**Need**
Metro track depots and their inspection contractors still check tunnel linings by lamp and eye, in short night closures. They need a self-driven rail trolley with cameras on a mast, which photographs the lining and measures the bore in one pass.

**Survey**
- Bores up to 5.5 m, with the crown 4.6 m above the rails
- At least 240° of lining, at 1 mm a pixel or finer
- A profile of the bore every 50 mm or closer
- On plain track, everything measured from one rail, within 3 mm
- 10 km/h; 3 hours on a charge at 550 W; 48 V supply

**Track**
- Gauge 1,435 mm, in places 1,430 to 1,465
- Gradients to 4%, cant to 120 mm, twist to 4 mm per metre
- Crossings: check gauge 1,391 to 1,394 mm, flangeways 41 mm, check rails up to 20 mm above the running rail
- It must never connect the two rails electrically

**Size and handling**
- Over everything: 1.2 m along the track, 1.9 m across, 2.0 m above the rails
- At most 160 kg, for four people to set on the track
- Two people with hand tools part it for a van with 1.5 m of headroom

**Safety and surroundings**
- Emergency stop to EN ISO 13850, by hand from either side of the track and by remote
- Stops short of an obstacle on wet rail, down 3%
- Can be pushed when dead
- −10 to 50 °C, dripping water, grit

**Volume and cost**
- 20 a year
- Build cost up to €90,000, instruments included
- At most €10,000 of dedicated tooling, jigs included
- The maker builds track instruments, has one welder and owns no moulding or press tools

**Design reasoning**

## What the track asks of the trolley

I plan on 130 kg, or 1,275 N.

- **Climb:** 4% takes 51 N, accelerating at 0.3 m/s² 39 N, and rolling at 2% of the weight 26 N: 116 N in all.
- **Cant:** 120 mm over 1,503 mm between treads pulls sideways with 102 N.
- **Twist:** 4 mm per metre over a 630 mm wheelbase drops one wheel by 2.5 mm.
- **Check rails:** whatever hangs beside the rails and isn't meant to touch must pass more than 20 mm above them.

## Main choices

| Question | Chosen | Loses, and why |
|---|---|---|
| Wheels | Four, one on a sprung rocker | Three: the tipping line comes within 154 mm of the middle, against 315 mm |
| Driven wheels | Two, on one cross shaft | One: on wet rail (friction 0.2) it pulls about 63 N of the 116 N needed |
| Motor's place | Above, with belts | On the axle line: an 80 mm motor hangs 10 mm above the rail and hits a raised check rail |
| Guidance | Rollers held to one rail | Flanges alone: 42 mm of wander at a gauge of 1,465 |
| Cameras | Five | Three at 0° and ±90°: as they stand apart, 0.3 m or more of each haunch goes unseen |
| Light | Laser lines | Flood lamps: they light a wide strip, of which a line camera uses about a millimetre |
| Frame | Aluminium tube | Steel tube with a 2 mm wall: 24 kg more over 20 m of tube, which leaves 6 kg under the limit |

A pod over each rail holds the heavy units: battery near, computer and drive far. The mast stands between them on four posts.

## Four wheels on twisted track

The treads are 100 mm across and the flanges 128 mm. Nylon cores under polyurethane tyres insulate the rails. The far idle wheel hangs on a rocker, 85 mm from its pivot. A 24 N/mm spring, squeezed by 24 mm and 50 mm beyond the pivot, gives 580 × 50/85 = 340 N at the wheel, near a quarter of the weight. Stops allow 2.8 mm up and 3.3 mm down.

The other three wheels have rigid forks. Their pads are faced and reamed in one set-up after welding, since the welded frame only holds ±2 mm.

## Drive under 20 mm of clearance

The climb needs 116 N × 0.05 m = 5.8 N m at the axle. A 400 W motor would give 6.7 N m through 5.6:1, which is thin. The 750 W motor gives 2.4 × 5.6 × 0.94 = 12.6 N m, and 3,000 rpm makes 2.8 m/s. The driver caps the peak at 27 N m.

A 5:1 planetary reducer and two AT5 belts do the reduction. At the peak the belts pull 27/0.0223 = 1,210 N, against 1,430 N that their teeth bear. Either belt alone bears 16 N m, and a controlled stop takes about 7, so one belt alone can still make it. The belt guard passes 23.5 mm above the rail. Insulating jaw couplings, rated at 21 N m, join the cross shaft to both wheels.

## Holding to one rail, and passing crossings

Two fixed rollers on the near rail are the datum. A third, on a bar sliding 42 mm across the track, presses them home with 183 N at a gauge of 1,435 and 137 N at 1,465, more than the 102 N of cant. A damper slows the bar if its roller leaves the rail. Stand-off insulators carry all three rollers, which take 31.5 mm of the 41 mm flangeway.

Nylon shoes run behind the check rails. From a wheel's shoe to the opposite flange is 1,388.5 mm, and to an opposite fixed roller's face 1,389.5 mm; the sliding bar has a shoe of its own, as far from its roller's face. Both are under 1,391, so flanges and rollers clear the crossing's nose.

## Seeing the lining

An 8,192-pixel line of 5 µm pixels behind a 20 mm lens sees 91°. Aimed at 0°, ±58° and ±90°, with 90° laser fans, the five cover 270°. The crown is 2.9 m off: 2,900 × 0.005/20 = 0.72 mm a pixel. Each module swings ±3° by hand and is clamped.

A measuring wheel of 200 mm circumference rides on an idle tyre, so tyre wear doesn't change its reading. Its 2,000 pulses are 0.1 mm each, and they fire cameras and lasers. Once that idle wheel has its brake it may slide in a stop, and the distance must then be set anew. A bought section scanner at 100 rev/s gives a profile every 28 mm.

## Pieces, at 20 a year

| Family | Material | Process, and what it asks |
|---|---|---|
| Frame | 6061-T6 | One tube, 40 × 40 × 3, sawn and welded; holes drilled afterwards from jigs |
| Frame corners | 6061-T6 | Milled, with a spigot and weld lips |
| Covers, deck, lid, trays | 5052-H32 | Laser cut, bent or rolled |
| Mast | 6061-T6 | 120 mm tube with milled windows; laser-cut foot |
| Forks, rocker, camera plates and lens blocks | 6061-T6 | Milled |
| Camera cheeks, guide posts | 6061-T6 | Laser-cut plate, drilled in jigs |
| Axles, wheel spacers | Stainless 303 | Turned and ground |
| Guide rollers | Stainless 420 | Turned, hardened, bearing seats ground |
| Wheel cores, tyres | PA6, TPU | Turned |
| Motor mount | S235 | Laser cut, bent, zinc plated |
| Belt guard, hood, shoes, liners | PA12 | Printed from powder |

The tooling limit settles the last row: moulds for these shapes would use up the €10,000. It also favours one tube size throughout the frame. If two bottom rails alone carried mast and head (about 33 kg), each would see 162 N × 1,488/4 = 60 N m, or 12 MPa.

## Power and stopping

48 V × 40 Ah is 1,920 Wh, or 3.5 hours at 550 W. Stop buttons, radio and two obstacle scanners open a safety relay. The lasers go dark and the trolley slows at 1 m/s², in 3.9 m on good rail; 3 s later the brake closes. On wet rail down 3% I estimate 8 m, against a scanner field reaching 8.5 m past the nose. Half a metre is too little to spare, so before release the idle wheels need brakes too, which close at once: all four then grip with 0.2 × 1,275 = 255 N, and slowing at 1 m/s² down 4% takes 130 + 51 = 181 N. A red handle frees the brake only while it is held, and must free the added ones as well.

## Leads, assembly and service

Leads between the pods run in saddles on two mast posts. Head leads rise inside the mast from a docking plug in its foot. Take out four M8 screws and mast and head lift off together, unplugging as they go. Guide pins enter before the plug and fit one way round only.

The order is frame, far wheels, sprung guide, far tray, drive, cross shaft, near wheels, odometer, near tray, face panels, scanner, mast and head. For a new belt, the inner coupling hubs slide back and the shaft drops out.

## Check against the brief

| Target | Verdict |
|---|---|
| 240° of lining, 1 mm a pixel | Met: 270°, 0.72 mm |
| Profile every 50 mm | Met: 28 mm |
| Within 3 mm of one rail | To be tested |
| 10 km/h | Missed on descents steeper than 3%, where speed is held to 2.4 m/s (8.6 km/h) until the idle wheels have brakes; met elsewhere |
| 3 h at 550 W, 48 V | Met when new and warm: 3.5 h; at −10 °C to be tested, and a pack that has aged below 86% of its capacity must be replaced |
| Gauge 1,430 to 1,465 | Met: the bar follows 1,425 to 1,467 |
| 4% climb | Motor has twice the torque; wet grip is only 0.2 × 628 = 126 N for 116 N. With the driven wheels leading and the centre of mass about 0.57 m up, 90 × 0.57/0.63 = 81 N shifts off them and leaves 109 N: missed at 0.3 m/s². Wet starts must be held to 0.1 m/s², which takes 90 N of 114 N; to be tested |
| Cant, twist | Met: 137 N against 102 N, or 125 N at 160 kg; 2.8 mm against 2.5 mm |
| Crossings, raised check rails | Met on dimensions; the idle wheels' brakes must clear a raised check rail too |
| Rails insulated | To be tested on each trolley |
| 1.2 × 1.9 m, 2.0 m high | Met: 1,073 × 1,688 mm, 1,787 mm above the rail with lens caps on |
| 160 kg | 130 kg estimated, perhaps 15 kg low, and the idle wheels' brakes come on top; to be weighed |
| Van, 1.5 m headroom | Met: the longer upright piece is 1,396 mm on its stand |
| Emergency stop | Buttons on both pods and the mast, and by radio; conformity to be tested |
| Stop on wet rail | Missed: 8 m against 8.5 m leaves too little to spare until the idle wheels have brakes; then to be tested |
| Pushed when dead | Met, with the handle held: 51 + 26 = 77 N up 4%, besides the motor's drag; to be tested with the added brakes |
| −10 to 50 °C, water, grit | To be tested |
| €90,000, €10,000 tooling | Not costed: pieces, instruments and jigs must be priced before release; one tube size, laser cutting and printed nylon serve it |

Set down alone, mast and head tip at about 5°, so off the trolley they stand on a base welded from the frame's tube: two 600 mm lengths under the foot, 210 mm apart, on two more across their ends. The upper two run the way of the track, so that the foot's dowels hang clear between them. Two guide pins enter it, and the foot's four M8 screws go into rivet nuts in it. Mast and head rise 1,316 mm above the foot's underside, which makes 1,396 mm with the stand's 80 mm. Its edges are 300 mm from the middle and the centre of mass about 1,020 mm up, so they tip at about 16°; in the van they are strapped as well. The stand is kit for the van, and isn't in the model.

Beacons on the head box's far and rear faces alone would both be hidden over 12°. No laser fires there, but whoever stood there couldn't see that the drive is live. A third beacon, on the near face, covers that gap outside the cameras' view.

The worst weak spot must be put right before release: the idle wheels' brakes. Still to be worked out are a brake for each of these wheels, one of them on the rocker, that clears a raised check rail, and how the red handle frees them too. The model doesn't have these brakes or their release yet.

design.py (build123d, millimetres) builds the pieces and their assembly, and ends with product, the parts list, where each made piece names the folder of its shop programs. Part 1 of 5:

FILE: design.py
"""Self-driven tunnel inspection trolley: a pod over each rail, a lattice mast, five line-scan cameras with laser lights."""

import math
from collections import namedtuple
from functools import cache

from build123d import *


# x runs along the track and y across it. "Near" is the pod at -y. The flanges stand on z = 0.
X, Y, Z = Vector(1, 0, 0), Vector(0, 1, 0), Vector(0, 0, 1)
NEAR, FAR = -1, 1
SIDES = (NEAR, FAR)

# Frame of welded square tube. It holds +-2 between members, so all its holes are drilled after welding, from jigs that match the sheets.
TUBE, WALL, TUBE_R = 40, 3, 2
HALF_LENGTH, BOTTOM, TOP, CORNER = 420, 170, 485, 75
POD_OUT, POD_IN = 835, 440
RAIL_OUT = HALF_LENGTH - CORNER
RAIL_IN = RAIL_OUT - TUBE
RAIL_X = RAIL_OUT - TUBE / 2
LOW, HIGH, MIDDLE = BOTTOM + TUBE / 2, TOP - TUBE / 2, (BOTTOM + TOP) / 2
OUTER_Y, INNER_Y, HOOP_Y = POD_OUT - TUBE / 2, POD_IN + TUBE / 2, 225
RAIL_END = POD_OUT - TUBE
HOOP_BAR_Z = (265, 380)
POST_XY, DIAGONAL = 105, 35
PLATFORM = POST_XY + TUBE / 2
KNEE_X = RAIL_IN + TUBE / 2 * math.tan(math.radians(DIAGONAL / 2))
DECK_Z, DECK_BAR_Y, DECK_END, TIE_X, STAY_Y = 405, -285, -298, -145, 45
HANGER = TOP - DECK_Z
MOTOR_BEAM_Y = 585
BAR_SCREWS = (-190, -95, 95, 190)
ELBOW_RECESS, ELBOW_SPIGOT = (28, 20), (33.4, 6)  # width and length
PLUG = 25
RIVET_NUT, RIVET_HEAD = {4: (6, 9.5), 5: (7, 10.5), 8: (11, 13.5)}, 1.5  # countersunk rivet nuts: hole, length as set
CLIP_AT, CLIP_REACH = Vector(180, -INNER_Y, BOTTOM - 6), 14  # holds the odometer's lead under the near pod
SADDLE, SADDLE_SCREWS = (16, 14, 6), (262, 354)  # width, height, ears
# Leads between the pods: height on the mast posts, diameter
SADDLE_LEADS = {"12 V": (280, 6), "stop": (290, 5), "24 V": (300, 8), "fan": (312, 5), "coil": (322, 5), "drive": (336, 10)}
# The wheel pads stand proud of the tubes; all four are faced and reamed in one set-up of the welded frame.
PAD_L, PAD_T, PAD_Z, PAD_STOCK = 140, 10, BOTTOM - 2, 2
PAD_TOP = PAD_Z + PAD_T
LEDGE, LEDGE_T, LEDGE_X = (30, 40), 5, 135  # two angles carry the deck's outer edge: reach and length
DOCK_SLOT = 12  # one mast dowel stands in a hole and the other in a slot
# Four guide pins lead the mast on to the frame 14 before its plug meets the socket. They enter one way round only, and two of them locate it on its stand when it is off.
MAST_PIN, MAST_PIN_AT, MAST_PIN_HOLE = (12, 36), 72, 13  # diameter and length, place along the bars
MAST_PINS = [p for s in SIDES for p in ((-POST_XY, s * MAST_PIN_AT), (MAST_PIN_AT, s * POST_XY))]

# Covers
SKIN, COVER_GAP = 2, 0.5
EDGE_BREAK = 0.4  # chamfer on the cut edges of covers, panels, trays, pads, mast and cheeks
COVER_WIDTH = RAIL_END - POD_IN - TUBE - 2 * COVER_GAP
COVER_Y = (RAIL_END + POD_IN + TUBE) / 2
BUTTON_HOLE, BUTTON_PITCH, KEY_Y = 22.5, 100, 300  # IEC 60947-5-1 mounting hole
DRIVER_HOLE = 10  # lets a driver through the middle cover to the saddles
PANEL_T, PANEL_RECESS, PANEL_GAP = 3, 3, (2, 1.5)  # the gaps round a panel take up the scatter of its welded opening
PANEL_SIZE = (2 * (HALF_LENGTH - TUBE - PANEL_GAP[0]), TOP - BOTTOM - 2 * (TUBE + PANEL_GAP[1]))
PANEL_BACK = POD_OUT - PANEL_RECESS - PANEL_T
VENT_PITCH, VENT_COUNT, VENT_DROP, VENT_SPAN, VENT_SLOT = (51.5, 29), (13, 5), 9.5, 15, 3
GRIP, GRIP_R, GRIP_DEPTH = (196, 59), 15, 32
TAB, TAB_SCREW = (30, 150), (362, 55)  # flush screws, painted with the panel
CUP_STUD = (115, 90)
PANEL_STOP, PANEL_STOP_X = (60, 6), 150  # two bars back a panel's upper edge, and the tray its lower one
DECK_SIDE, DECK_FRONT, DECK_GAP = 45, 72, 2.5
DECK_GRIP, DECK_GRIP_AT = (90, 22), (225, 26)  # two hand slots in its outer wall
LID_T, LID_HALF, LID_Y, LID_LIP = 3, 312, (235, 824), (270, 25)
LID_GAP, LID_FOAM = 2, (6, 3)  # spacers under the lid squeeze its seal by a third
TRAY_T, TRAY_HALF, TRAY_Y = 3, 340, (215, PANEL_BACK - PANEL_GAP[1])
TRAY_Z = BOTTOM + TUBE + TRAY_T
TRAY_SCREW_X, TRAY_HOLE, SCREW_WAY, ACCESS_HOLE = 270, 7, 13, 16  # the trays are screwed from below, through the bars under them
DRAIN, DRAIN_X = (140, 56), (-220, -60, 100)  # let the deck's run-off through the battery tray

# Wheels. Along an axle, sizes run outward from the flange's running face: 1423 over both flanges, for a gauge of 1435.
FLANGE_Y, WHEEL_X = 711.5, 315
TREAD_D, TREAD_W, CORE_D, FLANGE_D, FLANGE_W = 100, 80, 80, 128, 15
AXLE_Z = FLANGE_D / 2
WHEEL_GAP, SEAT_D, STUB_D, STUB_END = 3.5, 20, 16, -109.5
WHEEL_BEARING, ROLLER_BEARING = (17, 40, 12, 24.4), (8, 22, 7, 12.5)  # 6203 and 608, both sealed: bore, outside, width, inner ring
LEG_W, LEG_T, LEG_TOE, LEG_R, LEG_HOLE = 56, 16, 26, 16, 30
LEG_SEAT_D, KEY_FIT = WHEEL_BEARING[1] - 0.02, 0.02  # seat N7, keyways P9
LEG_OUT, LEG_IN = TREAD_W + WHEEL_GAP, -FLANGE_W - WHEEL_GAP
# A nylon shoe under each inner leg is the wheel's back: 1354 back to back, and 1389.5 from the datum rollers' face, for a check gauge of 1391 to 1394.
# So a check rail draws the flanges and rollers of the other side clear of a crossing's nose.
SHOE, SHOE_RAKE, SHOE_LEAD, SHOE_SCREW, SHOE_GRIP = (76, 36), 10, (12, 5), 21, 20  # length and height; its ends' slope, and their lead-in
BRIDGE_T, BRIDGE_REACH, LEG_SCREW, LEG_DOWEL = 18, 65, 19, 6.5
BRIDGE_W, BRIDGE_Y = LEG_OUT - LEG_IN, FLANGE_Y + (LEG_OUT + LEG_IN) / 2
BRIDGE_BOLTS = [(x, y) for x in (28, 53) for y in (-20, 20)]
BRIDGE_DOWELS = [(40, s * 38) for s in SIDES]  # set a wheel's toe within 0.03 degrees
# The far idle wheel hangs on a rocker, whose spring gives it a quarter of the weight: all four wheels bear on twisted track.
ROCKER_COIL = dict(wire=4.0, outer=27.6, active_coils=7, free_length=72, fitted_length=48)  # 24 N/mm
ROCKER_BOLT = (8, 110)  # reaches through the free spring and its cup, so that the nut draws the spring up and lets it down
ROCKER_T, ROCKER_GAP, ROCKER_W, ROCKER_PIVOT, ROCKER_SPRING, ROCKER_END = 16, 2.5, 66, 85, 135, 155
PIVOT_BLOCK, BLOCK_FIX, ROCKER_WINDOW, ROCKER_SEAT = (40, 40, 21), (13, 12), (44, 40.3), 3
LEG_TOP = PAD_Z - ROCKER_GAP
FIX_Z = LEG_TOP - ROCKER_T / 2
LEG_FIX = FIX_Z - AXLE_Z
WHEEL_KEY, STUB_KEY, SHAFT_KEY = (6, 63), (5, 63), (6, 22)  # DIN 6885 A: width, length
STUB_KEY_AT, SHAFT_KEY_AT = -75, 14

# Drive, under the far lid: servo motor, 5:1 planetary reducer, two AT5 belts side by side; 5.6:1 in all, for 2.8 m/s (10 km/h)
# At the driver's limit of 27 N m the belts pull 1210 N, and their twelve teeth in mesh bear 1430 N at full speed. Either one alone bears 16 N m, and a stop takes 7.
REDUCER_RATIO, BELT_PITCH, BELT_TEETH, BELT_W, BELT_T, MOTOR_TEETH, AXLE_TEETH = 5, 5, 122, 16, 1.5, 25, 28
GEARING = REDUCER_RATIO * AXLE_TEETH / MOTOR_TEETH
BELT_Y, BELT_LANE, MOTOR_X, REDUCER_Y, REDUCER_L, MOTOR_L, MOTOR_W = 655, 9, -215, 624, 100, 165, 80
MOTOR_R, AXLE_R = (teeth * BELT_PITCH / math.tau - 0.6 for teeth in (MOTOR_TEETH, AXLE_TEETH))
PULLEY_HALF, PULLEY_HUB = BELT_LANE + BELT_W / 2 + 0.5, 8
CENTRES = (BELT_TEETH - (MOTOR_TEETH + AXLE_TEETH) / 2) * BELT_PITCH / 2
MOTOR_Z = AXLE_Z + math.sqrt(CENTRES**2 - (MOTOR_X + WHEEL_X) ** 2)
MOUNT_T, MOUNT_W, MOUNT_FOOT, MOUNT_BOLT, MOUNT_SLOT = 5, 160, 70, 58, 18
TENSION_Y, TENSION_Z, MOUNT_EAR = 650, 26, 26  # the tension screw draws the mount along its slots: 3.7 of centre distance each way
LUG, LUG_X, LUG_SCREWS = (40, 5, 50), -108, (27, 14)  # the angle that it bears on: leg, wall, length
BRAKE_Z, LEVER_PIVOT, LEVER_END, LEVER_SWING, HANDLE = -112, 34, 64, 8, (10, 150, 32)  # the brake's hand release; its handle's rod, length and ball
LEVER_T, LEVER_SPRING, LEVER_SWITCH = 12, 24, (20, 14)  # the brake is off only while the handle is held; a switch reports that the lever is home
RELEASE_COIL = dict(wire=1.6, outer=11.6, active_coils=6, free_length=30, fitted_length=25)  # 48 N at rest, 80 N when held
REDUCER_BOLTS, MOTOR_BOLTS = 70, 90
COUPLING_Y, COUPLING_L, COUPLING_HUB = 594, 66, 25
SHAFT_HALF = COUPLING_Y - COUPLING_L / 2 + COUPLING_HUB
SHAFT_D, SHAFT_WALL, SHAFT_END, SHAFT_SPIGOT = 25, 2, 50, 25  # the inner hubs slide back, and the shaft drops out to change the belt
# The guard is closed under the pulley. It is centred in the inner leg, and passes 23.5 above the rail's top: over a check rail raised by 20.
GUARD_R, HOOD_R, HOOD_Z, HOOD_EAR = 26.5, 46, (-23, 19), 22  # z from the belts' middle, toward -y
GUARD_Z, GUARD_SPIGOT = (BELT_Y - FLANGE_Y - LEG_IN + LEG_T, 19), (LEG_HOLE - 0.4, 24, 3)  # outside, bore, length
GUARD_BOSSES, GUARD_SCREWS = [(-28, 12), (28, -12), (80, 79)], [(6, 42), (20, 62)]
CLAMP_SCREW = (14.5, 4)  # in the slit hubs: from the axis, and from the slit to its head

# Odometer: a measuring wheel of 200 mm circumference rides on the near idle tyre
METER_R, METER_ANGLE, METER_Y, METER_W = 200 / math.tau, 147.5, -781, 10
METER_AT = Vector(WHEEL_X, 0, AXLE_Z) + X.rotate(Axis.Y, -METER_ANGLE) * (TREAD_D / 2 + METER_R)
ODO_PIVOT, ODO_T, ODO_Y, ODO_LIFT, ODO_SPRING, ODO_NOSE = Vector(150, 0, 130), 12, -767, 4, 42, 23
ODO_REACH = (METER_AT.X - ODO_PIVOT.X, METER_AT.Z - ODO_PIVOT.Z)
ODO_BASE, ODO_LUGS = ((80, 205), (-828, -759)), ((-826, -818), (-802, -779.3), (-766.7, -759))
CLEVIS_T, LUG_W, LUG_TOE, LUG_BLEND, PIVOT_D, NOSE_R = 10, 26, 13, 6, 8, 4
ENCODER_D, ENCODER_L, ENCODER_PILOT, ENCODER_BOLTS = 58, 40, 36, 48  # 58 mm clamping flange
ODO_COIL = dict(wire=1.0, outer=9.6, active_coils=9, free_length=46, fitted_length=36)

# Guide rollers. Two fixed ones on the near rail are the datum; a third, on a sprung bar that slides across the track, presses the trolley on to them
# Their cones bear on the gauge corner 8.5 below the rail's top and 4.5 above their tips, and take 31.5 of a 41 flangeway.
ROLLER_D, ROLLER_TIP, ROLLER_CONE, ROLLER_TOUCH, ROLLER_Z, ROLLER_W, ROLLER_SEAT = 34, 27, 25, 31, 1, 22, 19
CIRCLIP = (23, 1.1, 1)  # DIN 472 for a 22 bore: groove, its width, ring
BRIM_D, BRIM_T, ROLLER_SPACER = 80, 9, 30
INSULATOR_D, INSULATOR_H, INSULATOR_FACE, INSULATOR_TAP = 40, 50, 32, 17  # each roller hangs on a stand-off insulator, so that the frame doesn't join the rails
INSULATOR_Z = ROLLER_Z + ROLLER_SEAT + ROLLER_SPACER
GUIDE_FOOT, GUIDE_T = INSULATOR_Z + INSULATOR_H, 15
DATUM_X, DATUM_Y, DATUM_SCREWS = 200, 698, (5, 35)  # they keep the near flanges 1 off the rail
# The bar follows gauges from 1425 to 1467, and stands let out. A shoe at its near end, 1389.5 from the roller's face, runs behind the near check rail
# and holds the roller out of the gap at a crossing's nose.
GAUGE_BAR, GAUGE_STROKE, GAUGE_NOMINAL = 25, 42, -32  # its side, its stroke, and where it runs at 1435
GAUGE_Z, GUIDE_Y = GUIDE_FOOT + GAUGE_BAR / 2, DATUM_Y + GAUGE_STROKE
GUIDE_PAD, GUIDE_SCREW, GUIDE_W, GUIDE_EAR = (80, 40), (32, 25), 50, 20  # three pads, faced with the wheel pads, carry its two guides and the knob's post
GUIDE_PADS = {"near": (-POD_IN - TUBE, -1), "far": (MOTOR_BEAM_Y + TUBE / 2, 1), "knob": (RAIL_END, -1)}  # the face that each is welded to, and the way it points
LINER, LINER_FLANGE, LINER_PLAY, SEAT_T = 31, 3, 0.5, 5
KNOB_D, KNOB_L, KNOB_HEAD = 12, 60, (50, 30)
GUIDE_COIL = dict(wire=3.5, outer=45, active_coils=12, free_length=210, fitted_length=122)  # 1.53 N/mm
# A damper between the near guide and the shoe's post lets the bar out at 0.2 m/s when its roller leaves the rail.
DAMPER, DAMPER_ROD, DAMPER_EYE = (15, 80), (6, 70), (5, 18, 8, 27)  # tube and rod: diameter, length; rod ends ISO 12240-4 K: bore, outside, width, length

# Mast
MAST, MAST_WALL, FOOT_T, MAST_TOP = 120, 4, 10, 1238
MAST_L = MAST_TOP - TOP - FOOT_T
LATTICE_FIRST, LATTICE_PITCH, LATTICE_COUNT = 145, 135, 5
DIAMOND, TRIANGLE = (42, 54), (12, 39, 35)
MAST_EYE = (8, 32, 13)  # two holes at the top of each face: diameter, from the middle, from the end
GUSSET, GUSSET_T, MAST_HOLE = (52, 42), 6, 76
FOOT_DRAIN, FOOT_DRAIN_XY = 8, 50  # a hole in each corner of the tube lets out what drips in through the lattice
FLANGE, FLANGE_T, FLANGE_BOLT = 180, FOOT_T, 75
# Leads inside the mast: x, y, diameter. Some go on into the box, and the others to the station on its far side.
BOX_LEADS = {"odometer": (16, -8, 8), "data 1": (-20, -18, 8), "data 2": (-9, -11, 8), "board": (0, -21, 8), "supply": (-6, 27, 8), "laser": (-20, 22, 6)}
STATION_LEADS = {"stop": (-24, 6, 5), "aerial": (-8, 8, 6), "lamp": (12, 12, 5)}
MAST_LEADS = BOX_LEADS | STATION_LEADS
DOCK_FLANGE, DOCK_SCREW, DOCK_PLATE = (90, 4), 36, (2 * POST_XY, 110)  # all leads plug in as the mast is set on its dowels
DOCK_Z, DOCK_ENDS = TOP - TUBE, (TOP - TUBE - 8, TOP + FOOT_T + 6)
# The plug's pins end 6 inside its keyed shroud. As the mast comes down, its guide pins enter at 36, the shroud at 22, the contacts at 11.5 and the dowels at 8.
DOCK_SHROUD, DOCK_FACE, DOCK_PIN, DOCK_KEY, DOCK_FLOAT = (66, 58, 28), 10, (6, 12), (6, 3), 1.5  # outside, bore and reach under the foot
DOCK_CONTACTS = [(0.75 * x, 0.75 * y) for x, y, _ in MAST_LEADS.values()]
# Two stations, on the box's far and rear faces, carry a beacon and a stop button each. The box hides both beacons over 12 degrees, so a third stands alone on its near face.
STATION_W, STATION_FOOT, STATION_Y, STATION_Z, STATION_PITCH, STATION_SCREW, STATION_R = 216, 66, 152, 1330, 86, (40, 77), 22
AERIAL_FOOT, AERIAL_WHIP = 10, 86  # a quarter wave at 868 MHz; it ends 22 under the inner cheek
REAR_STATION, REAR_SHELF, REAR_SCREWS = {"lamp": (-10, 180), "stop": (53, 223)}, ((-37, 185), (51, 249), (72, 249)), (-15, 45)  # along the face and outward
NEAR_SHELF, NEAR_SCREWS = 37, (-15, 15)  # half the width of the third beacon's shelf, and its screws along the face
REAR_SHEET, REAR_BEND = 5, 7.5  # thickness and inside radius; it takes a slap of 200 N on the stop button at the shelf's tip

# Head box
BOX, BOX_TOP, BOX_R = (276, 220), 1448, 8
FLOOR_T, ROOF_T, PILLAR_D, PILLAR = 6, 8, 25, (118, 90)
FLOOR_Z = MAST_TOP + FLANGE_T + FLOOR_T
PILLAR_L = BOX_TOP - ROOF_T - FLOOR_Z
BOX_SCREW_X, BOX_SCREW_Y, SKIRT_Z = (10, 120), 78, MAST_TOP + 1
BOX_VENT = (74, 1419)  # a membrane vent in each end lets the sealed box breathe
ROOF_FOAM, FOAM_SQUEEZE, SEAM_STRIP = (4, 6), 1.3, 24
GROMMET_HOLE, LANE_PITCH, LEAD_D = 56, 11, 6
BOARD, BOARD_T, BOARD_X, STANDOFF = (86, 150), 1.6, 89, 15
BOARD_HOLES = [(s * 38, y) for s in SIDES for y in (-62, 0, 62)]
# Plugs on the trigger board, from its middle
CAMERA_PLUGS, LASER_PLUGS = ([(s * 28, y) for y in range(-38, 27, 16)] for s in SIDES)
SUPPLY_PLUG, INTERLOCK_PLUG, ENCODER_PLUG, HOST_PLUG, SWITCH_PLUG = (-24, 67), (24, 69), (-14, -68), (16, -68), (-28, 42)
BOARD_PLUG_H = 7
NETWORK, NETWORK_X = (70, 130, 42), -92

# Camera head: two staggered rows, so that the laser lines don't overlap
CHEEK_T, CARRIER_GAP, HEAD_SPLIT, CHEEK_RIM = 12, 104, 10, 7
RECESS, CHEEK_RECESS, ARCH_RECESS = 3, (216, (1472, 1620)), ((24, 78), (1707, 1735))
CHEEK_HOLES = [(s * y, z) for y, z in ((254, 1655), (200, 1468), (254, 1468)) for s in SIDES]
HOLDER_Y, HOLDER_Z, LEAD_HOLDER = 90, (1490, 1542), (19, 7)  # stick-on holders for the side lasers' leads: base, height of the lead
COUPLER = (18, 44)
REAR_X, FRONT_X = (HEAD_SPLIT + s * (CHEEK_T + CARRIER_GAP / 2) for s in (-1, 1))
GROMMETS = ((REAR_X, 0), (80, -14), (96, 52))
SIDE_MODULE, TOP_MODULE, SLANT_MODULE, SLANT = (270, 1599), 1722, (110, 1715), 58
REAR_TOP, REAR_WINDOW, REAR_BRACE = 1673, ((122, 236), (1487, 1614)), 24
ARCH_BAR, ARCH_LEG = (1700, 1742), 42
TIE, TIE_SCREW = (40, 20), 11
REAR_TIES = [(s * y, z) for y, z in ((70, BOX_TOP + TIE[1] / 2), (205, 1655)) for s in SIDES]
FRONT_TIE, TIE_FOOT = (0, 1728), 26
JOIN_SCREWS = [(s * y, z) for y, z in ((118, 1655), (139, 1628)) for s in SIDES]

# Imaging module: z along the camera's axis from the plate's face, y toward the laser.
# A line of 41 mm behind a 20 mm lens sees 91 degrees, and 0.6 mm a pixel at 2.5 m; the five cover 270 degrees of the lining.
PLATE_W, PLATE_Y, PLATE_T, LASER_Y = 103.8, (-52, 136), 12, 89
PIVOT_Y, LOCK_R, AIM = 41, 85, 3
LASER_PAD, LASER_PAD_T, HOLDER_BOLTS = (92, 84), 4, 63
BLOCK, BLOCK_H, BLOCK_BASE, BLOCK_SCREWS = 78, 34, (100, 80, 8), (45, 29)
LENS_HOLE, CAMERA, CAMERA_L, CAMERA_SCREW = 62, 70, 55, 29
SPIGOT_D, SPIGOT_L, BARREL_D, RIM_D, BARREL_TOP = 70, 8, 76, 84, 70
WINDOW_D, WINDOW_T, WINDOW_Z, RING_THREAD, RING_BORE = 72, 3, 58, 76, 64
CAP_D, CAP_T = 80, 9
WEEP_D, WEEP_SLOT = 3, (7, 2)  # drain the cup in front of the window
LASER_D, HOLDER_D, HOLDER_FLANGE, HOLDER_TOP, NOSE_D, NOSE_TOP, SLIT = 40, 50, (76, 6), 42, 54, 72, (36, 8)
HOLDER_GRUB, NOSE_GRUB, NOSE_WALL, SLIT_LIP = 26, 52, 3, 1

# Section scanner
SCAN_Z, SCAN_BOX, SCAN_T, SCAN_EAR = sum(HOOP_BAR_Z) / 2, 108, 5, 72
SCAN_D, SCAN_STEPS, SCAN_BOLTS = 110, (22, 60, 74), 80
SCAN_SCREW_Z, SCAN_WINDOW = 50, (48, 46)

# Electrics on the trays: side, place, size, and plugs on top as name: (x, y)
Unit = namedtuple("Unit", "side at size plugs")
UNITS = {
    "Main fuse": Unit(NEAR, (-255, -655), (64, 28, 30), {"in": (18, 0), "out": (-18, 0)}),
    "Charge fuse": Unit(NEAR, (-255, -600), (64, 28, 30), {"in": (-18, 0), "out": (18, 0)}),
    "Bus block": Unit(NEAR, (-245, -502), (84, 56, 40), {"plus": (-26, -14), "minus": (26, -14), "drive": (-28, 14), "24": (0, 14), "12": (28, 14)}),
    "Contactor": Unit(NEAR, (-245, -385), (70, 56, 55), {"in": (-20, -12), "out": (20, 8), "coil": (-14, 16)}),
    "Converter 24 V": Unit(NEAR, (-70, -390), (170, 90, 48), {"in": (-70, 0), "out": (0, 30)}),
    "Converter 12 V": Unit(NEAR, (125, -390), (140, 70, 48), {"in": (-55, 0), "out": (20, 20)}),
    "Servo driver": Unit(FAR, (-72, 525), (80, 150, 55), {"supply": (-22, -60), "stop": (4, -60), "bus": (24, -60), "motor": (-22, 0), "brake": (-22, 28), "encoder": (-22, 56), "resistor": (20, 56), "radio": (24, -36)}),
    "Braking resistor": Unit(FAR, (-140, 770), (150, 40, 24), {"in": (60, 0)}),
    "Safety relay": Unit(FAR, (-250, 288), (80, 100, 80), {"supply": (16, 0), "near stop": (-18, -38), "far stop": (-18, 38), "reset": (-18, 14), "coil": (0, -38), "driver": (16, 38), "radio": (16, 19), "laser": (18, -36), "key": (-32, -2), "ahead": (0, -18), "astern": (-18, -18), "stop": (32, -24), "lamp": (32, -9), "release": (-1, 38)}),
    "Fuse terminal": Unit(FAR, (-110, 290), (110, 60, 55), {"24 in": (20, -18), "12 in": (42, -18), "relay": (-42, 0), "computer": (42, 14), "head": (-4, -18), "near fan": (-26, -18), "far fan": (16, 16)}),
    "Inertial unit": Unit(FAR, (-72, 712), (56, 50, 28), {"out": (14, 0)}),
    "Radio stop": Unit(FAR, (-72, 385), (76, 56, 32), {"out": (-24, 0), "bus": (0, 14), "aerial": (24, -10)}),
}
LOOKOUT, LOOKOUT_HEAD, LOOKOUT_EAR = (112, 70), (100, 65), 38  # an obstacle scanner looks out under the frame for each way of travel
LOOKOUT_AT = Vector((TUBE + LOOKOUT[0]) / 2 + 2, 0, -52)  # the middle of its plug's face, from its screws; it scans 113 over the rails
EAR, EAR_T, PLUG_H = 9, 3, 10
BATTERY, BATTERY_AT, BATTERY_FEET = (360, 250, 140), (40, -625), (192, 90)
COMPUTER, COMPUTER_AT, COMPUTER_FEET, BUFFER_H = (335, 370, 200), (170, 435), (110, 100), 15
COMPUTER_PLUGS = {"data 1": (-70, 165), "data 2": (-46, 165), "board": (-22, 165), "scanner": (120, 150), "driver": (-110, 120), "inertial": (-110, 90), "service": (75, 160), "supply": (-130, 50)}
STRAP, STRAP_Z = (1.2, 5), 345  # the cable tie round the near hoop
FAN, FAN_T, FAN_HOLES, FAN_AT, FAN_Z, FAN_FOOT, FAN_PLUG = 120, 25, 105, (185, 800), 85, 44, -25  # 120 mm frame fan
GRILLE_SLOT, GRILLE_PITCH, GUARD_WIRE = 6, 9, 1.6


# ---------------------------------------------------------------- Features that many pieces share
PITCH = {3: 0.5, 4: 0.7, 5: 0.8, 6: 1, 8: 1.25, 12: 1.75}
CLEAR = {3: 3.4, 4: 4.5, 5: 5.5, 6: 6.6, 8: 9}
SLIP_FIT, DRIVE_FIT = 0.03, -0.02  # reamed holes for ISO 2338 pins
BASE = (Align.CENTER, Align.CENTER, Align.MIN)
HANG = (Align.CENTER, Align.CENTER, Align.MAX)
Bore = namedtuple("Bore", "at along d depth kind blind sink", defaults=("drill", False, 0))


def square(x, y=None):
    """Four points about the origin."""
    return [(i * x, j * (x if y is None else y)) for i in SIDES for j in SIDES]


def circle_of(d, count, first=0):
    return [(d / 2 * math.cos(a), d / 2 * math.sin(a)) for a in (math.radians(first + k * 360 / count) for k in range(count))]


def countersunk(at, along, d, depth):
    """Seat of an ISO 10642 screw."""
    return Bore(at, along, CLEAR[d], depth, sink=round(2.24 * d + 0.1, 1))


def drill(bores):
    """Cuts holes into the part being built. A blind one ends in the drill's point, a tapped one three pitches deeper."""
    for kind in dict.fromkeys(b[2:] for b in bores):
        d, depth, how, blind, sink = kind
        core, deep = (d - PITCH[d], depth + 3 * PITCH[d]) if how == "tap" else (d - 0.2, depth + 1) if how == "ream" else (d, depth)
        outline = [(0, 0), (sink / 2, 0), (d / 2, (sink - d) / 2)] if sink else [(0, 0), (d / 2, 0)]
        outline += [(d / 2, depth)] + [(core / 2, depth), (core / 2, deep)] * (blind and deep > depth)
        outline += [(0, deep + 0.3 * core if blind else depth)]
        tool = drill_shape(tuple(outline))
        with Locations(*[Plane(b.at, z_dir=b.along) for b in bores if b[2:] == kind]):
            add(tool, mode=Mode.SUBTRACT)


def turned(outline):
    """A solid of revolution about z from (radius, z) points."""
    with BuildPart() as part:
        with BuildSketch(Plane.XZ):
            with BuildLine():
                Polyline(*outline, close=True)
            make_face()
        revolve(axis=Axis.Z)
    return part.part


drill_shape = cache(turned)


def rounded(corners):
    """A flat outline from (x, y) or (x, y, radius) corners."""
    with BuildSketch() as sketch:
        with BuildLine():
            Polyline(*[c[:2] for c in corners], close=True)
        make_face()
        for c in corners:
            if len(c) > 2 and c[2]:
                fillet(sketch.vertices().sort_by_distance((c[0], c[1], 0))[0], c[2])
    face = sketch.face()
    return face if face.normal_at().Z > 0 else -face


def folded(line, t, r):
    """Section of a sheet that follows a line of right angles; the metal lies to its left, and r is the inside radius."""
    ways = [(Vector(b) - Vector(a)).normalized() for a, b in zip(line, line[1:])]
    right, left = [], []
    for p, u, v in zip(line, [ways[0], *ways], [*ways, ways[-1]]):
        turn = round(u.cross(v).Z)
        q = Vector(p) + Z.cross(u + v if turn else u) * t
        right.append((*p, (0, r + t, r)[turn]))
        left.append((q.X, q.Y, (0, r, r + t)[turn]))
    return rounded(right + left[::-1])


def round_both(a, b, centre):
    """The outline round two circles: of radius a about the origin, and of radius b about the centre."""
    along = centre.normalized()
    right, left = (along.rotate(Axis.Z, s * math.degrees(math.acos((a - b) / centre.length))) for s in SIDES)
    with BuildSketch(mode=Mode.PRIVATE) as outline:
        with BuildLine():
            Line(right * a, centre + right * b)
            ThreePointArc(centre + right * b, centre + along * b, centre + left * b)
            Line(centre + left * b, left * a)
            ThreePointArc(left * a, along * -a, right * a)
        make_face()
    return outline.sketch


def block(x, y, z, mode=Mode.ADD):
    """A box between (from, to) pairs, in the part being built."""
    with Locations((sum(x) / 2, sum(y) / 2, sum(z) / 2)):
        Box(abs(x[1] - x[0]), abs(y[1] - y[0]), abs(z[1] - z[0]), mode=mode)


def pegs(points, d, length, along=Z, mode=Mode.ADD):
    """Cylinders that stand on the points, in the part being built."""
    with Locations(*[Plane(p, z_dir=along) for p in points]):
        Cylinder(d / 2, length, align=BASE, mode=mode)


def key_depth(width):
    """Depth of a DIN 6885 keyway in its shaft."""
    return {5: 3, 6: 3.5}[width]


def keyway(d, key, z):
    """Cuts a keyway into the +x side of a shaft along z."""
    with BuildSketch(Plane.YZ.offset(d / 2 - key_depth(key[0]))) as slot:
        with Locations((0, z)):
            SlotOverall(key[1], key[0] - KEY_FIT, rotation=90)
    extrude(slot.sketch, amount=key[0], mode=Mode.SUBTRACT)


def hub_slot(d, width):
    """How far a DIN 6885 keyway in a hub reaches from the axis."""
    return d / 2 + width - key_depth(width) + 0.3


def tube(length, bores=(), mitres=(0, 0), size=TUBE, wall=WALL, r=TUBE_R):
    """Square tube along x about the origin; a mitre moves its end by tan(angle) * y."""
    a, b = (math.tan(math.radians(m)) * size / 2 for m in mitres)
    with BuildPart() as part:
        extrude(rounded([(-length / 2 - a, -size / 2), (length / 2 - b, -size / 2), (length / 2 + b, size / 2), (-length / 2 + a, size / 2)]), amount=size / 2, both=True)
        if r:
            fillet(part.edges().filter_by(Axis.X), r)
        Box(length + 2 * size, size - 2 * wall, size - 2 * wall, mode=Mode.SUBTRACT)
        drill(bores)
    return part.part


def plate(size, t, r, holes=(), bores=()):
    """A flat plate about the origin, with cut holes (x, y, d) and drilled ones."""
    with BuildPart() as part:
        with BuildSketch():
            RectangleRounded(*size, r)
            for x, y, d in holes:
                with Locations((x, y)):
                    Circle(d / 2, mode=Mode.SUBTRACT)
        extrude(amount=t)
        drill(bores)
    return part.part


def spot(at, z=Z, x=None):
    """A place whose z axis, and x axis if given, point those ways."""
    return Location(Plane(Vector(at), x_dir=x, z_dir=z))


def point(place, *xyz):
    return (place * Pos(*xyz)).position


def way(place, v):
    return point(place, *v) - place.position


# ---------------------------------------------------------------- Frame
def nut_holes(places, d, y=0, face=1):
    """Seats of rivet nuts in one wall. Those that stay empty vent and drain the tube."""
    hole = RIVET_NUT[d][0]
    return [Bore((x, y, face * TUBE / 2), Z * -face, hole, WALL, sink=hole + 2 * RIVET_HEAD) for x in places]


def tray_holes(face):
    """The screw passes the lower wall, and bears inside the upper one; face: the side that is up."""
    return [Bore((s * TRAY_SCREW_X, 0, k * TUBE / 2), Z * -k, d, WALL) for s in SIDES for k, d in ((face, TRAY_HOLE), (-face, SCREW_WAY))]


def pin_holes(places):
    """For the mast's guide pins. In the two lower platform bars they face down, and drain the tube."""
    return [Bore((x, 0, TUBE / 2), -Z, MAST_PIN_HOLE, WALL) for x in places]


# The lid's two nuts have a wall of their own, so that no empty seat looks up. In the near ring bar they face down.
LID_NUTS = [b._replace(at=(b.at[0], TUBE / 2, 0), along=-Y) for b in nut_holes(BAR_SCREWS[::3], 4)]
SLOPE = math.cos(math.radians(DIAGONAL))
Cut = namedtuple("Cut", "length bores mitres", defaults=((), (0, 0)))
TUBES = {
    "Bottom rail": Cut(2 * RAIL_END),
    "Long top rail": Cut(2 * RAIL_END),
    "Short top rail": Cut(RAIL_END - HOOP_Y - TUBE / 2),
    "Ring bar": Cut(2 * RAIL_OUT, nut_holes(BAR_SCREWS, 4) + LID_NUTS),
    "Ring post": Cut(TOP - BOTTOM - 2 * CORNER),
    "Sill": Cut(2 * RAIL_OUT, nut_holes(BAR_SCREWS, 4) + tray_holes(-1)),
    "Cross bar": Cut(2 * RAIL_IN, nut_holes([CLIP_AT.X - CLIP_REACH], 4, face=-1) + tray_holes(1)),
    "Deck rest": Cut(2 * RAIL_IN),
    "Lid bar": Cut(2 * RAIL_IN, nut_holes(BAR_SCREWS[::3], 4)),
    "Motor beam": Cut(2 * RAIL_IN, nut_holes([MOTOR_X + s * MOUNT_BOLT for s in SIDES], 8)),
    "Deck bar": Cut(2 * (HALF_LENGTH - TUBE)),
    "Scanner bar": Cut(2 * HOOP_Y - TUBE, nut_holes((-SCAN_EAR, SCAN_EAR), 5, SCAN_Z - HOOP_BAR_Z[0] - SCAN_SCREW_Z)),
    "Mast post": Cut(TOP - BOTTOM, nut_holes([z - MIDDLE for z in SADDLE_SCREWS], 4)),
    "Platform bar": Cut(2 * POST_XY - TUBE, pin_holes([MAST_PIN_AT])),
    "Dowel bar": Cut(2 * POST_XY - TUBE, [Bore((0, 0, TUBE / 2), -Z, 8 + SLIP_FIT, WALL, "ream")] + pin_holes([-MAST_PIN_AT, MAST_PIN_AT])),
    "Slot bar": Cut(2 * POST_XY - TUBE),
    "Sensor bar": Cut(2 * POST_XY - TUBE, nut_holes((-LOOKOUT_EAR, LOOKOUT_EAR), 4, face=-1)),
    "Diagonal": Cut((RAIL_IN - PLATFORM) / SLOPE, (), (DIAGONAL, DIAGONAL)),
    "Hoop diagonal": Cut((KNEE_X - PLATFORM) / SLOPE, (), (DIAGONAL, DIAGONAL / 2)),
    "Hoop knee": Cut(RAIL_OUT - KNEE_X, (), (-DIAGONAL / 2, 0)),
    "Stay": Cut(RAIL_IN - PLATFORM),
    "Hanger": Cut(HANGER),
    "Deck tie": Cut(-DECK_BAR_Y - POST_XY - TUBE),
}


def make_bottom_rail(): return tube(*TUBES["Bottom rail"])
def make_long_top_rail(): return tube(*TUBES["Long top rail"])
def make_short_top_rail(): return tube(*TUBES["Short top rail"])
def make_ring_bar(): return tube(*TUBES["Ring bar"])
def make_ring_post(): return tube(*TUBES["Ring post"])
def make_sill(): return tube(*TUBES["Sill"])
def make_cross_bar(): return tube(*TUBES["Cross bar"])
def make_deck_rest(): return tube(*TUBES["Deck rest"])
def make_sensor_bar(): return tube(*TUBES["Sensor bar"])
def make_lid_bar(): return tube(*TUBES["Lid bar"])
def make_motor_beam(): return tube(*TUBES["Motor beam"])
def make_deck_bar(): return tube(*TUBES["Deck bar"])
def make_scanner_bar(): return tube(*TUBES["Scanner bar"])
def make_mast_post(): return tube(*TUBES["Mast post"])
def make_platform_bar(): return tube(*TUBES["Platform bar"])
def make_dowel_bar(): return tube(*TUBES["Dowel bar"])
def make_diagonal(): return tube(*TUBES["Diagonal"])
def make_hoop_diagonal(): return tube(*TUBES["Hoop diagonal"])
def make_hoop_knee(): return tube(*TUBES["Hoop knee"])
def make_stay(): return tube(*TUBES["Stay"])
def make_hanger(): return tube(*TUBES["Hanger"])
def make_deck_tie(): return tube(*TUBES["Deck tie"])


def make_slot_bar():
    with BuildPart() as part:
        add(tube(*TUBES["Slot bar"]))
        with BuildSketch(Plane.XY.offset(TUBE / 2)):
            SlotOverall(DOCK_SLOT, 8 + SLIP_FIT, rotation=90)
        extrude(amount=-WALL, mode=Mode.SUBTRACT)
    return part.part


def elbow_end(end, along):
    return Plane(end * (CORNER - TUBE / 2), x_dir=end, z_dir=along)


def make_elbow():
    """Quarter ring about z. A spigot locates it in its post, and each end is recessed, which leaves a weld lip."""
    # Milled from plate, as square tube can't be bent so tightly
    with BuildPart() as part:
        with BuildSketch():
            Circle(CORNER)
            Circle(CORNER - TUBE, mode=Mode.SUBTRACT)
            Rectangle(CORNER, CORNER, align=Align.MIN, mode=Mode.INTERSECT)
        extrude(amount=TUBE / 2, both=True)
        fillet(part.edges().filter_by(GeomType.CIRCLE), TUBE_R)
        with BuildSketch(elbow_end(X, Y)):
            RectangleRounded(ELBOW_SPIGOT[0], ELBOW_SPIGOT[0], 4)
        extrude(amount=-ELBOW_SPIGOT[1])
        for end, along in ((X, Y), (Y, X)):
            with BuildSketch(elbow_end(end, along)):
                RectangleRounded(ELBOW_RECESS[0], ELBOW_RECESS[0], 6)
            extrude(amount=ELBOW_RECESS[1], both=True, mode=Mode.SUBTRACT)
    return part.part


PLUG_BORES = [Bore((0, 0, PLUG), -Z, 8, PLUG, "tap")]


def make_post_plug():
    return plate((TUBE - 2 * WALL - 0.2,) * 2, PLUG, 2, bores=PLUG_BORES)


PAD_X = (WHEEL_X - RAIL_IN, WHEEL_X - RAIL_IN + PAD_L)
FORK_PAD = [(PAD_X[0], -BRIDGE_W / 2), (PAD_X[1], -BRIDGE_W / 2, 2), (PAD_X[1], BRIDGE_W / 2, 2), (PAD_X[0], BRIDGE_W / 2)]  # x runs from the axle toward the trolley's middle
DATUM_DOWEL = sum(DATUM_SCREWS) / 2
BLOCK_BOLTS, BLOCK_DOWELS = ([(ROCKER_PIVOT + s * BLOCK_FIX[0], s * k * BLOCK_FIX[1]) for s in SIDES] for k in SIDES)


def pad(bores, z=0, corners=FORK_PAD):
    """Is welded on along its square edge; z = 0 is its faced underside."""
    with BuildPart() as part:
        with BuildSketch(Plane.XY.offset(z)):
            add(rounded(corners))
        extrude(amount=PAD_T - z)
        drill(bores)
    return part.part


def pad_bores(points, d, kind="drill"):
    return [Bore((x, y, 0), Z, d, PAD_T, kind) for x, y in points]


def datum_holes(places):
    """On both sides, so that one pad serves either hand."""
    return [(WHEEL_X - DATUM_X, s * (DATUM_Y + y - BRIDGE_Y)) for y in places for s in SIDES]


WHEEL_PAD_BORES = pad_bores(BRIDGE_BOLTS + datum_holes(DATUM_SCREWS), CLEAR[8]) + pad_bores(BRIDGE_DOWELS + datum_holes([DATUM_DOWEL]), 5 + SLIP_FIT, "ream")
ROCKER_PAD_BORES = pad_bores(BLOCK_BOLTS, CLEAR[6]) + pad_bores(BLOCK_DOWELS, 5 + SLIP_FIT, "ream") + pad_bores([(ROCKER_SPRING, 0)], 8, "tap")


def make_wheel_pad():
    return pad(WHEEL_PAD_BORES)


def make_rocker_pad():
    return pad(ROCKER_PAD_BORES)


GUIDE_PAD_CORNERS = [(-GUIDE_PAD[0] / 2, 0), (GUIDE_PAD[0] / 2, 0), (GUIDE_PAD[0] / 2, GUIDE_PAD[1], 2), (-GUIDE_PAD[0] / 2, GUIDE_PAD[1], 2)]
GUIDE_PAD_BORES = pad_bores([(s * GUIDE_SCREW[0], GUIDE_SCREW[1]) for s in SIDES], 6, "tap")


def make_guide_pad():
    return pad(GUIDE_PAD_BORES, corners=GUIDE_PAD_CORNERS)


def sheet_nuts(points):
    """Seats of M4 rivet nuts in a plate as thick as the tube's wall."""
    return [Bore((x, y, WALL), -Z, RIVET_NUT[4][0], WALL, sink=RIVET_NUT[4][0] + 2 * RIVET_HEAD) for x, y in points]


TAB_BORES = sheet_nuts([(TAB_SCREW[0] - (HALF_LENGTH - TUBE - TAB[0] / 2), s * TAB_SCREW[1]) for s in SIDES])
DOCK_BORES = sheet_nuts(square(DOCK_SCREW))


def make_panel_tab():
    return plate(TAB, WALL, 1, bores=TAB_BORES)


def make_dock_plate():
    return plate(DOCK_PLATE, WALL, 3, [(0, 0, MAST_HOLE)], DOCK_BORES)


def angle(legs, wall, length, bores=()):
    """A length of angle along x, with its heel on the axis and its legs along y and z."""
    with BuildPart() as part:
        extrude(Plane.YZ * rounded([(0, 0), (legs[0], 0), (legs[0], wall), (wall, wall), (wall, legs[1]), (0, legs[1])]), amount=length / 2, both=True)
        drill(bores)
    return part.part


LEDGE_LEGS = (LEDGE[0], TOP - TUBE - DECK_Z + LEDGE_T)


def make_deck_ledge():
    return angle(LEDGE_LEGS, LEDGE_T, LEDGE[1])


def make_panel_stop():
    with BuildPart() as part:
        Box(*PANEL_STOP, PANEL_STOP[1])
    return part.part


# ---------------------------------------------------------------- Covers
def cover(width, holes=()):
    """Rolled end of a pod: x points outward from the rails, z runs across the track."""
    with BuildPart() as part:
        with BuildSketch():
            RectangleRounded(2 * HALF_LENGTH, TOP - BOTTOM, CORNER)
            RectangleRounded(2 * (HALF_LENGTH - SKIN), TOP - BOTTOM - 2 * SKIN, CORNER - SKIN, mode=Mode.SUBTRACT)
            with Locations((RAIL_OUT, 0)):
                Rectangle(2 * CORNER, TOP, align=(Align.MIN, Align.CENTER), mode=Mode.INTERSECT)
        extrude(amount=width / 2, both=True)
        drill([Bore((HALF_LENGTH, 0, z), -X, BUTTON_HOLE, SKIN) for z in holes])
    return part.part


def make_side_cover():
    return cover(COVER_WIDTH)


def make_control_cover():
    return cover(COVER_WIDTH, (-BUTTON_PITCH, 0, BUTTON_PITCH))


RELEASE_Y = REDUCER_Y - REDUCER_L + BRAKE_Z


def make_middle_cover():
    """Closes the end without the scanner from pod to pod; it carries the key switch, and the brake's handle stands out through it."""
    throw = (MOTOR_X + HALF_LENGTH - LEVER_PIVOT + MOUNT_SLOT / 2) * math.tan(math.radians(LEVER_SWING))
    with BuildPart() as part:
        add(cover(2 * (POD_IN - COVER_GAP), [KEY_Y]))
        drill([Bore((HALF_LENGTH, z - MIDDLE, s * POST_XY), -X, DRIVER_HOLE, SKIN) for z in SADDLE_SCREWS for s in SIDES])
        with BuildSketch(Plane((HALF_LENGTH, MOTOR_Z - MIDDLE, RELEASE_Y - throw / 2), x_dir=Z, z_dir=-X)):
            SlotCenterToCenter(throw, HANDLE[0] + 4)
        extrude(amount=SKIN, mode=Mode.SUBTRACT)
    return part.part


PANEL_STUDS = [(s * CUP_STUD[0], CUP_STUD[1]) for s in SIDES]
PANEL_BORES = [Bore((x, y, PANEL_T), -Z, 4, PANEL_T) for x, y in PANEL_STUDS] + [countersunk((x, y, PANEL_T), -Z, 4, PANEL_T) for x, y in square(*TAB_SCREW)]


def make_face_panel():
    """Vented face of a pod, with its grip slot; z = 0 is its back."""
    with BuildSketch() as vent:
        Rectangle(VENT_SPAN, VENT_SLOT, rotation=45)
        Rectangle(VENT_SPAN, VENT_SLOT, rotation=-45)
    with BuildSketch() as blank:
        RectangleRounded(*PANEL_SIZE, CORNER - TUBE - PANEL_GAP[1])
        with Locations((0, PANEL_SIZE[1] / 2)):
            RectangleRounded(GRIP[0], 2 * GRIP[1], GRIP_R, mode=Mode.SUBTRACT)
    vents = [Pos(0, -VENT_DROP) * at * vent.wire() for less in (0, 1) for at in GridLocations(*VENT_PITCH, VENT_COUNT[0] - less, VENT_COUNT[1] - less)]
    with BuildPart() as part:
        extrude(Face(blank.wire(), vents), amount=PANEL_T, dir=Z, clean=False)
        drill(PANEL_BORES)
    return part.part


def make_grip_cup():
    """Pocket for the fingers behind the grip slot, in the panel's coordinates."""
    top = PANEL_SIZE[1] / 2
    with BuildPart() as part:
        with BuildSketch():
            with Locations((0, top)):
                RectangleRounded(GRIP[0] + 2 * WALL, 2 * (GRIP[1] + WALL), GRIP_R + WALL)
        extrude(amount=-GRIP_DEPTH)
        with BuildSketch():
            with Locations((0, CUP_STUD[1])):
                SlotOverall(2 * CUP_STUD[0] + 22, 22)
            with Locations(*PANEL_STUDS):
                Circle(2.5, mode=Mode.SUBTRACT)
        extrude(amount=-WALL)
        with BuildSketch():
            with Locations((0, top)):
                RectangleRounded(GRIP[0], 2 * GRIP[1], GRIP_R)
        extrude(amount=WALL - GRIP_DEPTH, mode=Mode.SUBTRACT)
        split(bisect_by=Plane((0, top, 0), z_dir=-Y))
    return part.part


def make_deck():
    """Sunken hatch over the battery, with three walls; z = 0 is its underside."""
    half, front, bend = RAIL_IN - DECK_GAP, -RAIL_END, 2 * SKIN
    with BuildPart() as part:
        extrude(Plane.XZ.offset(-DECK_END) * folded([(-half, DECK_SIDE), (-half, 0), (half, 0), (half, DECK_SIDE)], SKIN, SKIN), amount=DECK_END - front - 2 * bend, dir=-Y)
        extrude(Plane.YZ * folded([(front, DECK_FRONT), (front, 0), (front + 4 * bend, 0)], SKIN, SKIN), amount=half - 2 * bend, both=True)
        drill([Bore((x, front, HIGH - DECK_Z), Y, CLEAR[4] + 0.5, SKIN) for x in BAR_SCREWS])
        with BuildSketch(Plane.XZ.offset(-front)):
            with Locations(*[(s * DECK_GRIP_AT[0], DECK_GRIP_AT[1]) for s in SIDES]):
                SlotOverall(*DECK_GRIP)
        extrude(amount=-SKIN, mode=Mode.SUBTRACT)
    return part.part


LID_SCREWS = [(x, y) for x in BAR_SCREWS[::3] for y in (INNER_Y, OUTER_Y)]


def make_lid():
    """Lid of the far pod. It laps both top rails, and has a lip toward the mast; z = 0 is its underside."""
    with BuildPart() as part:
        block((-LID_HALF, LID_HALF), (LID_Y[0] + 3 * LID_T, LID_Y[1]), (0, LID_T))
        extrude(Plane.YZ * folded([(LID_Y[1], LID_T), (LID_Y[0], LID_T), (LID_Y[0], -LID_LIP[1])], LID_T, LID_T), amount=LID_LIP[0], both=True)
        drill([Bore((x, y, LID_T), -Z, CLEAR[4] + 0.5, LID_T) for x, y in LID_SCREWS])
    return part.part

def make_lid_seal():
    """Foam strip under three edges of the lid, drawn as it is before it is squeezed."""
    (w, t), x, y = LID_FOAM, (RAIL_IN + LID_HALF) / 2, (HOOP_Y + TUBE / 2, RAIL_END + 2 * LID_FOAM[0])
    with BuildPart() as part:
        for s in SIDES:
            block((s * x - w / 2, s * x + w / 2), y, (-t, 0))
        block((-x, x), (y[1] - w, y[1]), (-t, 0))
    return part.part


def make_lid_spacer():
    return ring(CLEAR[4], 10, LID_GAP, -LID_GAP)


# ---------------------------------------------------------------- Equipment trays
CLINCH_HOLE = {4: 5.4, 6: 8.7}


def unit_screws(unit):
    return [(unit.at[0] + s * (unit.size[0] / 2 + EAR), unit.at[1]) for s in SIDES]


def fan_screws(side):
    return [(side * FAN_AT[0] + s * 45, side * (FAN_AT[1] - FAN_FOOT + 8)) for s in SIDES]


BATTERY_SCREWS = [(BATTERY_AT[0] + x, BATTERY_AT[1] + y) for x, y in square(*BATTERY_FEET)]
BUFFERS = [(COMPUTER_AT[0] + x, COMPUTER_AT[1] + y) for x, y in square(*COMPUTER_FEET)]
HOOD_SCREWS = [(MOTOR_X - 30 + s * HOOD_EAR, BELT_Y + 32) for s in SIDES]
MOUNT_BOLTS = [(MOTOR_X + s * MOUNT_BOLT, MOTOR_BEAM_Y) for s in SIDES]
LUG_BOLTS = [(LUG_X + LUG_SCREWS[0], TENSION_Y + s * LUG_SCREWS[1]) for s in SIDES]


def tray_nuts(side):
    """Clinch nuts of a tray: x, y, thread."""
    small = [p for u in UNITS.values() if u.side == side for p in unit_screws(u)] + fan_screws(side) + HOOD_SCREWS * (side == FAR)
    return [(*p, 4) for p in small] + [(*p, 6) for p in (BATTERY_SCREWS if side == NEAR else LUG_BOLTS)]


def tray_screws(side):
    return [(s * TRAY_SCREW_X, side * y) for s in SIDES for y in (INNER_Y, OUTER_Y)]


def pad_place(sx, side):
    return spot((sx * WHEEL_X, side * BRIDGE_Y, PAD_Z), Z, X * -sx)


def on_pad(sx, side, points):
    return [tuple(point(pad_place(sx, side), *p))[:2] for p in points]


def datum_screws(sx):
    return [(sx * DATUM_X, -DATUM_Y - y) for y in DATUM_SCREWS]


def tray(side, holes=(), windows=()):
    """The screws of the wheel forks and of the datum posts come out through it."""
    under = on_pad(1, NEAR, BRIDGE_BOLTS) + datum_screws(-1) + datum_screws(1) if side == NEAR else on_pad(1, FAR, BLOCK_BOLTS)
    access = [(*p, ACCESS_HOLE) for p in on_pad(-1, side, BRIDGE_BOLTS) + under]
    holes = [*holes, *access, *((x, y, CLINCH_HOLE[d]) for x, y, d in tray_nuts(side)), *((*p, CLINCH_HOLE[6]) for p in tray_screws(side))]
    with BuildPart() as part:
        with BuildSketch():
            with Locations((0, side * sum(TRAY_Y) / 2)):
                RectangleRounded(2 * TRAY_HALF, TRAY_Y[1] - TRAY_Y[0], 10)
            for x, y, d in holes:
                with Locations((x, y)):
                    Circle(d / 2, mode=Mode.SUBTRACT)
            for x, y, w, h in windows:
                with Locations((x, y)):
                    RectangleRounded(w, h, 8, mode=Mode.SUBTRACT)
        extrude(amount=TRAY_T)
    return part.part


def make_battery_tray():
    return tray(NEAR, windows=[(BATTERY_AT[0] + s * 85, BATTERY_AT[1], 110, 170) for s in SIDES] + [(x, DECK_BAR_Y, *DRAIN) for x in DRAIN_X])


def make_computer_tray():
    holes = [(*p, CLEAR[5]) for p in BUFFERS] + [(*p, 10) for p in MOUNT_BOLTS]
    return tray(FAR, holes, [(MOTOR_X - 30, BELT_Y, 92, 2 * PULLEY_HALF + 8), (*COMPUTER_AT, 160, 240)])


def make_fan_bracket():
    """Stands on a tray behind the vents; the fan lies on its -y face, above its foot, and blows through its grille."""
    with BuildPart() as part:
        extrude(Plane.YZ * folded([(-FAN_FOOT, 0), (0, 0), (0, FAN_Z + FAN / 2 + 2)], SKIN, SKIN), amount=FAN / 2 + 2, both=True)
        with BuildSketch(Plane.XZ):
            for x in range(-5 * GRILLE_PITCH, 6 * GRILLE_PITCH, GRILLE_PITCH):
                with Locations((x, FAN_Z)):
                    SlotOverall(round(2 * math.sqrt((FAN / 2 - 3) ** 2 - x * x)), GRILLE_SLOT, rotation=90)
        extrude(amount=SKIN, mode=Mode.SUBTRACT)
        drill([Bore((x, 0, FAN_Z + z), -Y, CLINCH_HOLE[4], SKIN) for x, z in square(FAN_HOLES / 2)])
        drill([Bore((x - FAN_AT[0], y - FAN_AT[1], SKIN), -Z, CLEAR[4], SKIN) for x, y in fan_screws(FAR)])
    return part.part


def make_cable_saddle():
    """Holds the leads between the pods to a mast post; x runs up the post from its middle."""
    width, height, ear = SADDLE
    low, high = (z - MIDDLE for z in SADDLE_SCREWS)
    with BuildPart() as part:
        with BuildSketch(Plane.XZ):
            add(rounded([(low - 8, 0), (high + 8, 0), (high + 8, ear, 2), (high - 7, ear, 1), (high - 7, height, 3), (low + 7, height, 3), (low + 7, ear, 1), (low - 8, ear, 2)]))
            for z, d in SADDLE_LEADS.values():
                with Locations((z - MIDDLE, 0)):
                    SlotOverall(2 * d, d, rotation=90, mode=Mode.SUBTRACT)
        extrude(amount=width / 2, both=True)
        drill([Bore((x, 0, ear), -Z, CLEAR[4] + 0.5, ear) for x in (low, high)])
    return part.part


MOUNT_RISE = MOTOR_Z - TRAY_Z
MOUNT_BORES = [Bore((x, 0, MOUNT_RISE + z), Y, CLEAR[6], MOUNT_T) for x, z in circle_of(REDUCER_BOLTS, 4, 45)]


EAR_X = MOUNT_W / 2 + 2 * MOUNT_T
EAR_TAP = Bore((EAR_X, TENSION_Y - REDUCER_Y, TENSION_Z), -X, 6, MOUNT_T, "tap")


def make_motor_mount():
    """Angle with slots, and an ear for the screw that tensions the belt; the reducer bears on y = 0."""
    with BuildPart() as part:
        extrude(Plane.YZ * folded([(-MOUNT_FOOT, 0), (MOUNT_T, 0), (MOUNT_T, MOUNT_RISE + 45)], MOUNT_T, MOUNT_T), amount=MOUNT_W / 2, both=True)
        extrude(Plane.XY.offset(TENSION_Z) * folded([(0, 0), (EAR_X, 0), (EAR_X, TENSION_Y - REDUCER_Y + 12)], MOUNT_T, MOUNT_T), amount=MOUNT_EAR / 2, both=True)
        drill([EAR_TAP])
        drill([Bore((0, 0, MOUNT_RISE), Y, 60.3, MOUNT_T)] + MOUNT_BORES)
        with BuildSketch():
            with Locations(*[(x - MOTOR_X, y - REDUCER_Y) for x, y in MOUNT_BOLTS]):
                SlotCenterToCenter(MOUNT_SLOT, CLEAR[8])
        extrude(amount=MOUNT_T, mode=Mode.SUBTRACT)
    return part.part


LUG_BORES = [Bore((s * LUG_SCREWS[1], LUG_SCREWS[0], LUG[1]), -Z, CLEAR[6], LUG[1]) for s in SIDES] + [Bore((0, LUG[1], TENSION_Z), -Y, CLEAR[6] + 0.4, LUG[1])]


def make_tension_lug():
    return angle((LUG[0], LUG[0]), *LUG[1:], LUG_BORES)


# The guards are drawn about the driven axle, with y up. They follow the belts, below and above the tray.
BELT_RISE = Vector(MOTOR_X + WHEEL_X, MOTOR_Z - AXLE_Z)
UNDER_RAIL, ON_TRAY = BOTTOM - AXLE_Z, TRAY_Z - AXLE_Z
GUARD_HEIGHTS = (-AXLE_Z, UNDER_RAIL - 3 * SKIN)


def belt_way(heights, bosses=(), inset=0):
    """The belts' way between two heights. It widens toward the motor, which slides to tension them."""
    with BuildSketch(mode=Mode.PRIVATE) as outline:
        add(round_both(GUARD_R - inset, HOOD_R - inset, BELT_RISE))
        for p in bosses:
            with Locations(p):
                Circle(6)
        with Locations((0, sum(heights) / 2)):
            Rectangle(400, heights[1] - heights[0], mode=Mode.INTERSECT)
    return outline.sketch


def guard_shell(heights, z, bosses=()):
    with BuildPart() as part:
        extrude(Pos(0, 0, z[0]) * belt_way(heights, bosses), amount=z[1] - z[0], dir=Z)
        extrude(Pos(0, 0, z[0] + WALL) * belt_way(heights, inset=SKIN), amount=z[1] - z[0], dir=Z, mode=Mode.SUBTRACT)
    return part.part


def make_belt_guard():
    """Keeps stones off the belts, and the belts on the axle's pulley. Its spigot stands in the inner leg, behind the bearing."""
    outside, bore, length = GUARD_SPIGOT
    with BuildPart() as part:
        add(guard_shell(GUARD_HEIGHTS, GUARD_Z, GUARD_BOSSES))
        pegs([(0, 0, GUARD_Z[0])], outside, length, -Z)
        drill([Bore((*p, GUARD_Z[1]), -Z, 5, 12, blind=True) for p in GUARD_BOSSES] + [Bore((0, 0, GUARD_Z[0] - length), Z, bore, length + WALL)])
        drill([Bore((*p, GUARD_Z[0]), Z, CLEAR[4], WALL) for p in GUARD_SCREWS])
    return part.part


def make_guard_cover():
    """Closes the belt guard round the hub of the axle's pulley."""
    z = GUARD_Z[1]
    with BuildPart() as part:
        extrude(Pos(0, 0, z) * belt_way(GUARD_HEIGHTS, GUARD_BOSSES), amount=SKIN, dir=Z)
        drill([Bore((0, 0, z), Z, STUB_D + 18, SKIN)] + [Bore((*p, z), Z, CLEAR[4], SKIN) for p in GUARD_BOSSES])
    return part.part


def make_pulley_hood():
    with BuildPart() as part:
        add(guard_shell((ON_TRAY, 2 * ON_TRAY), HOOD_Z))
        (x0, y), (x1, _) = HOOD_SCREWS
        block((x0 + WHEEL_X - 8, x1 + WHEEL_X + 8), (ON_TRAY, ON_TRAY + WALL), (BELT_Y - y - 8, HOOD_Z[0]))
        drill([Bore((x + WHEEL_X, ON_TRAY, BELT_Y - y), Y, CLEAR[4] + 0.5, WALL) for x, y in HOOD_SCREWS])
    return part.part


# ---------------------------------------------------------------- Wheels
CORE_OUTSIDE = [(CORE_D / 2 - 1, TREAD_W), (CORE_D / 2 - 0.05, TREAD_W - 1), (CORE_D / 2 - 0.05, 0), (TREAD_D / 2 + 1, 0), (FLANGE_D / 2 - 2, -3), (FLANGE_D / 2, -6), (FLANGE_D / 2, 2 - FLANGE_W), (FLANGE_D / 2 - 2, -FLANGE_W)]


def make_wheel_core():
    """Nylon core and flange: it insulates one rail from the other."""
    with BuildPart() as part:
        add(turned(CORE_OUTSIDE + [(SEAT_D / 2 + 0.8, -FLANGE_W), (SEAT_D / 2, 0.8 - FLANGE_W), (SEAT_D / 2, TREAD_W), ]))
        block((0, hub_slot(SEAT_D, WHEEL_KEY[0])), (-WHEEL_KEY[0] / 2, WHEEL_KEY[0] / 2), (-FLANGE_W, TREAD_W), Mode.SUBTRACT)
    return part.part
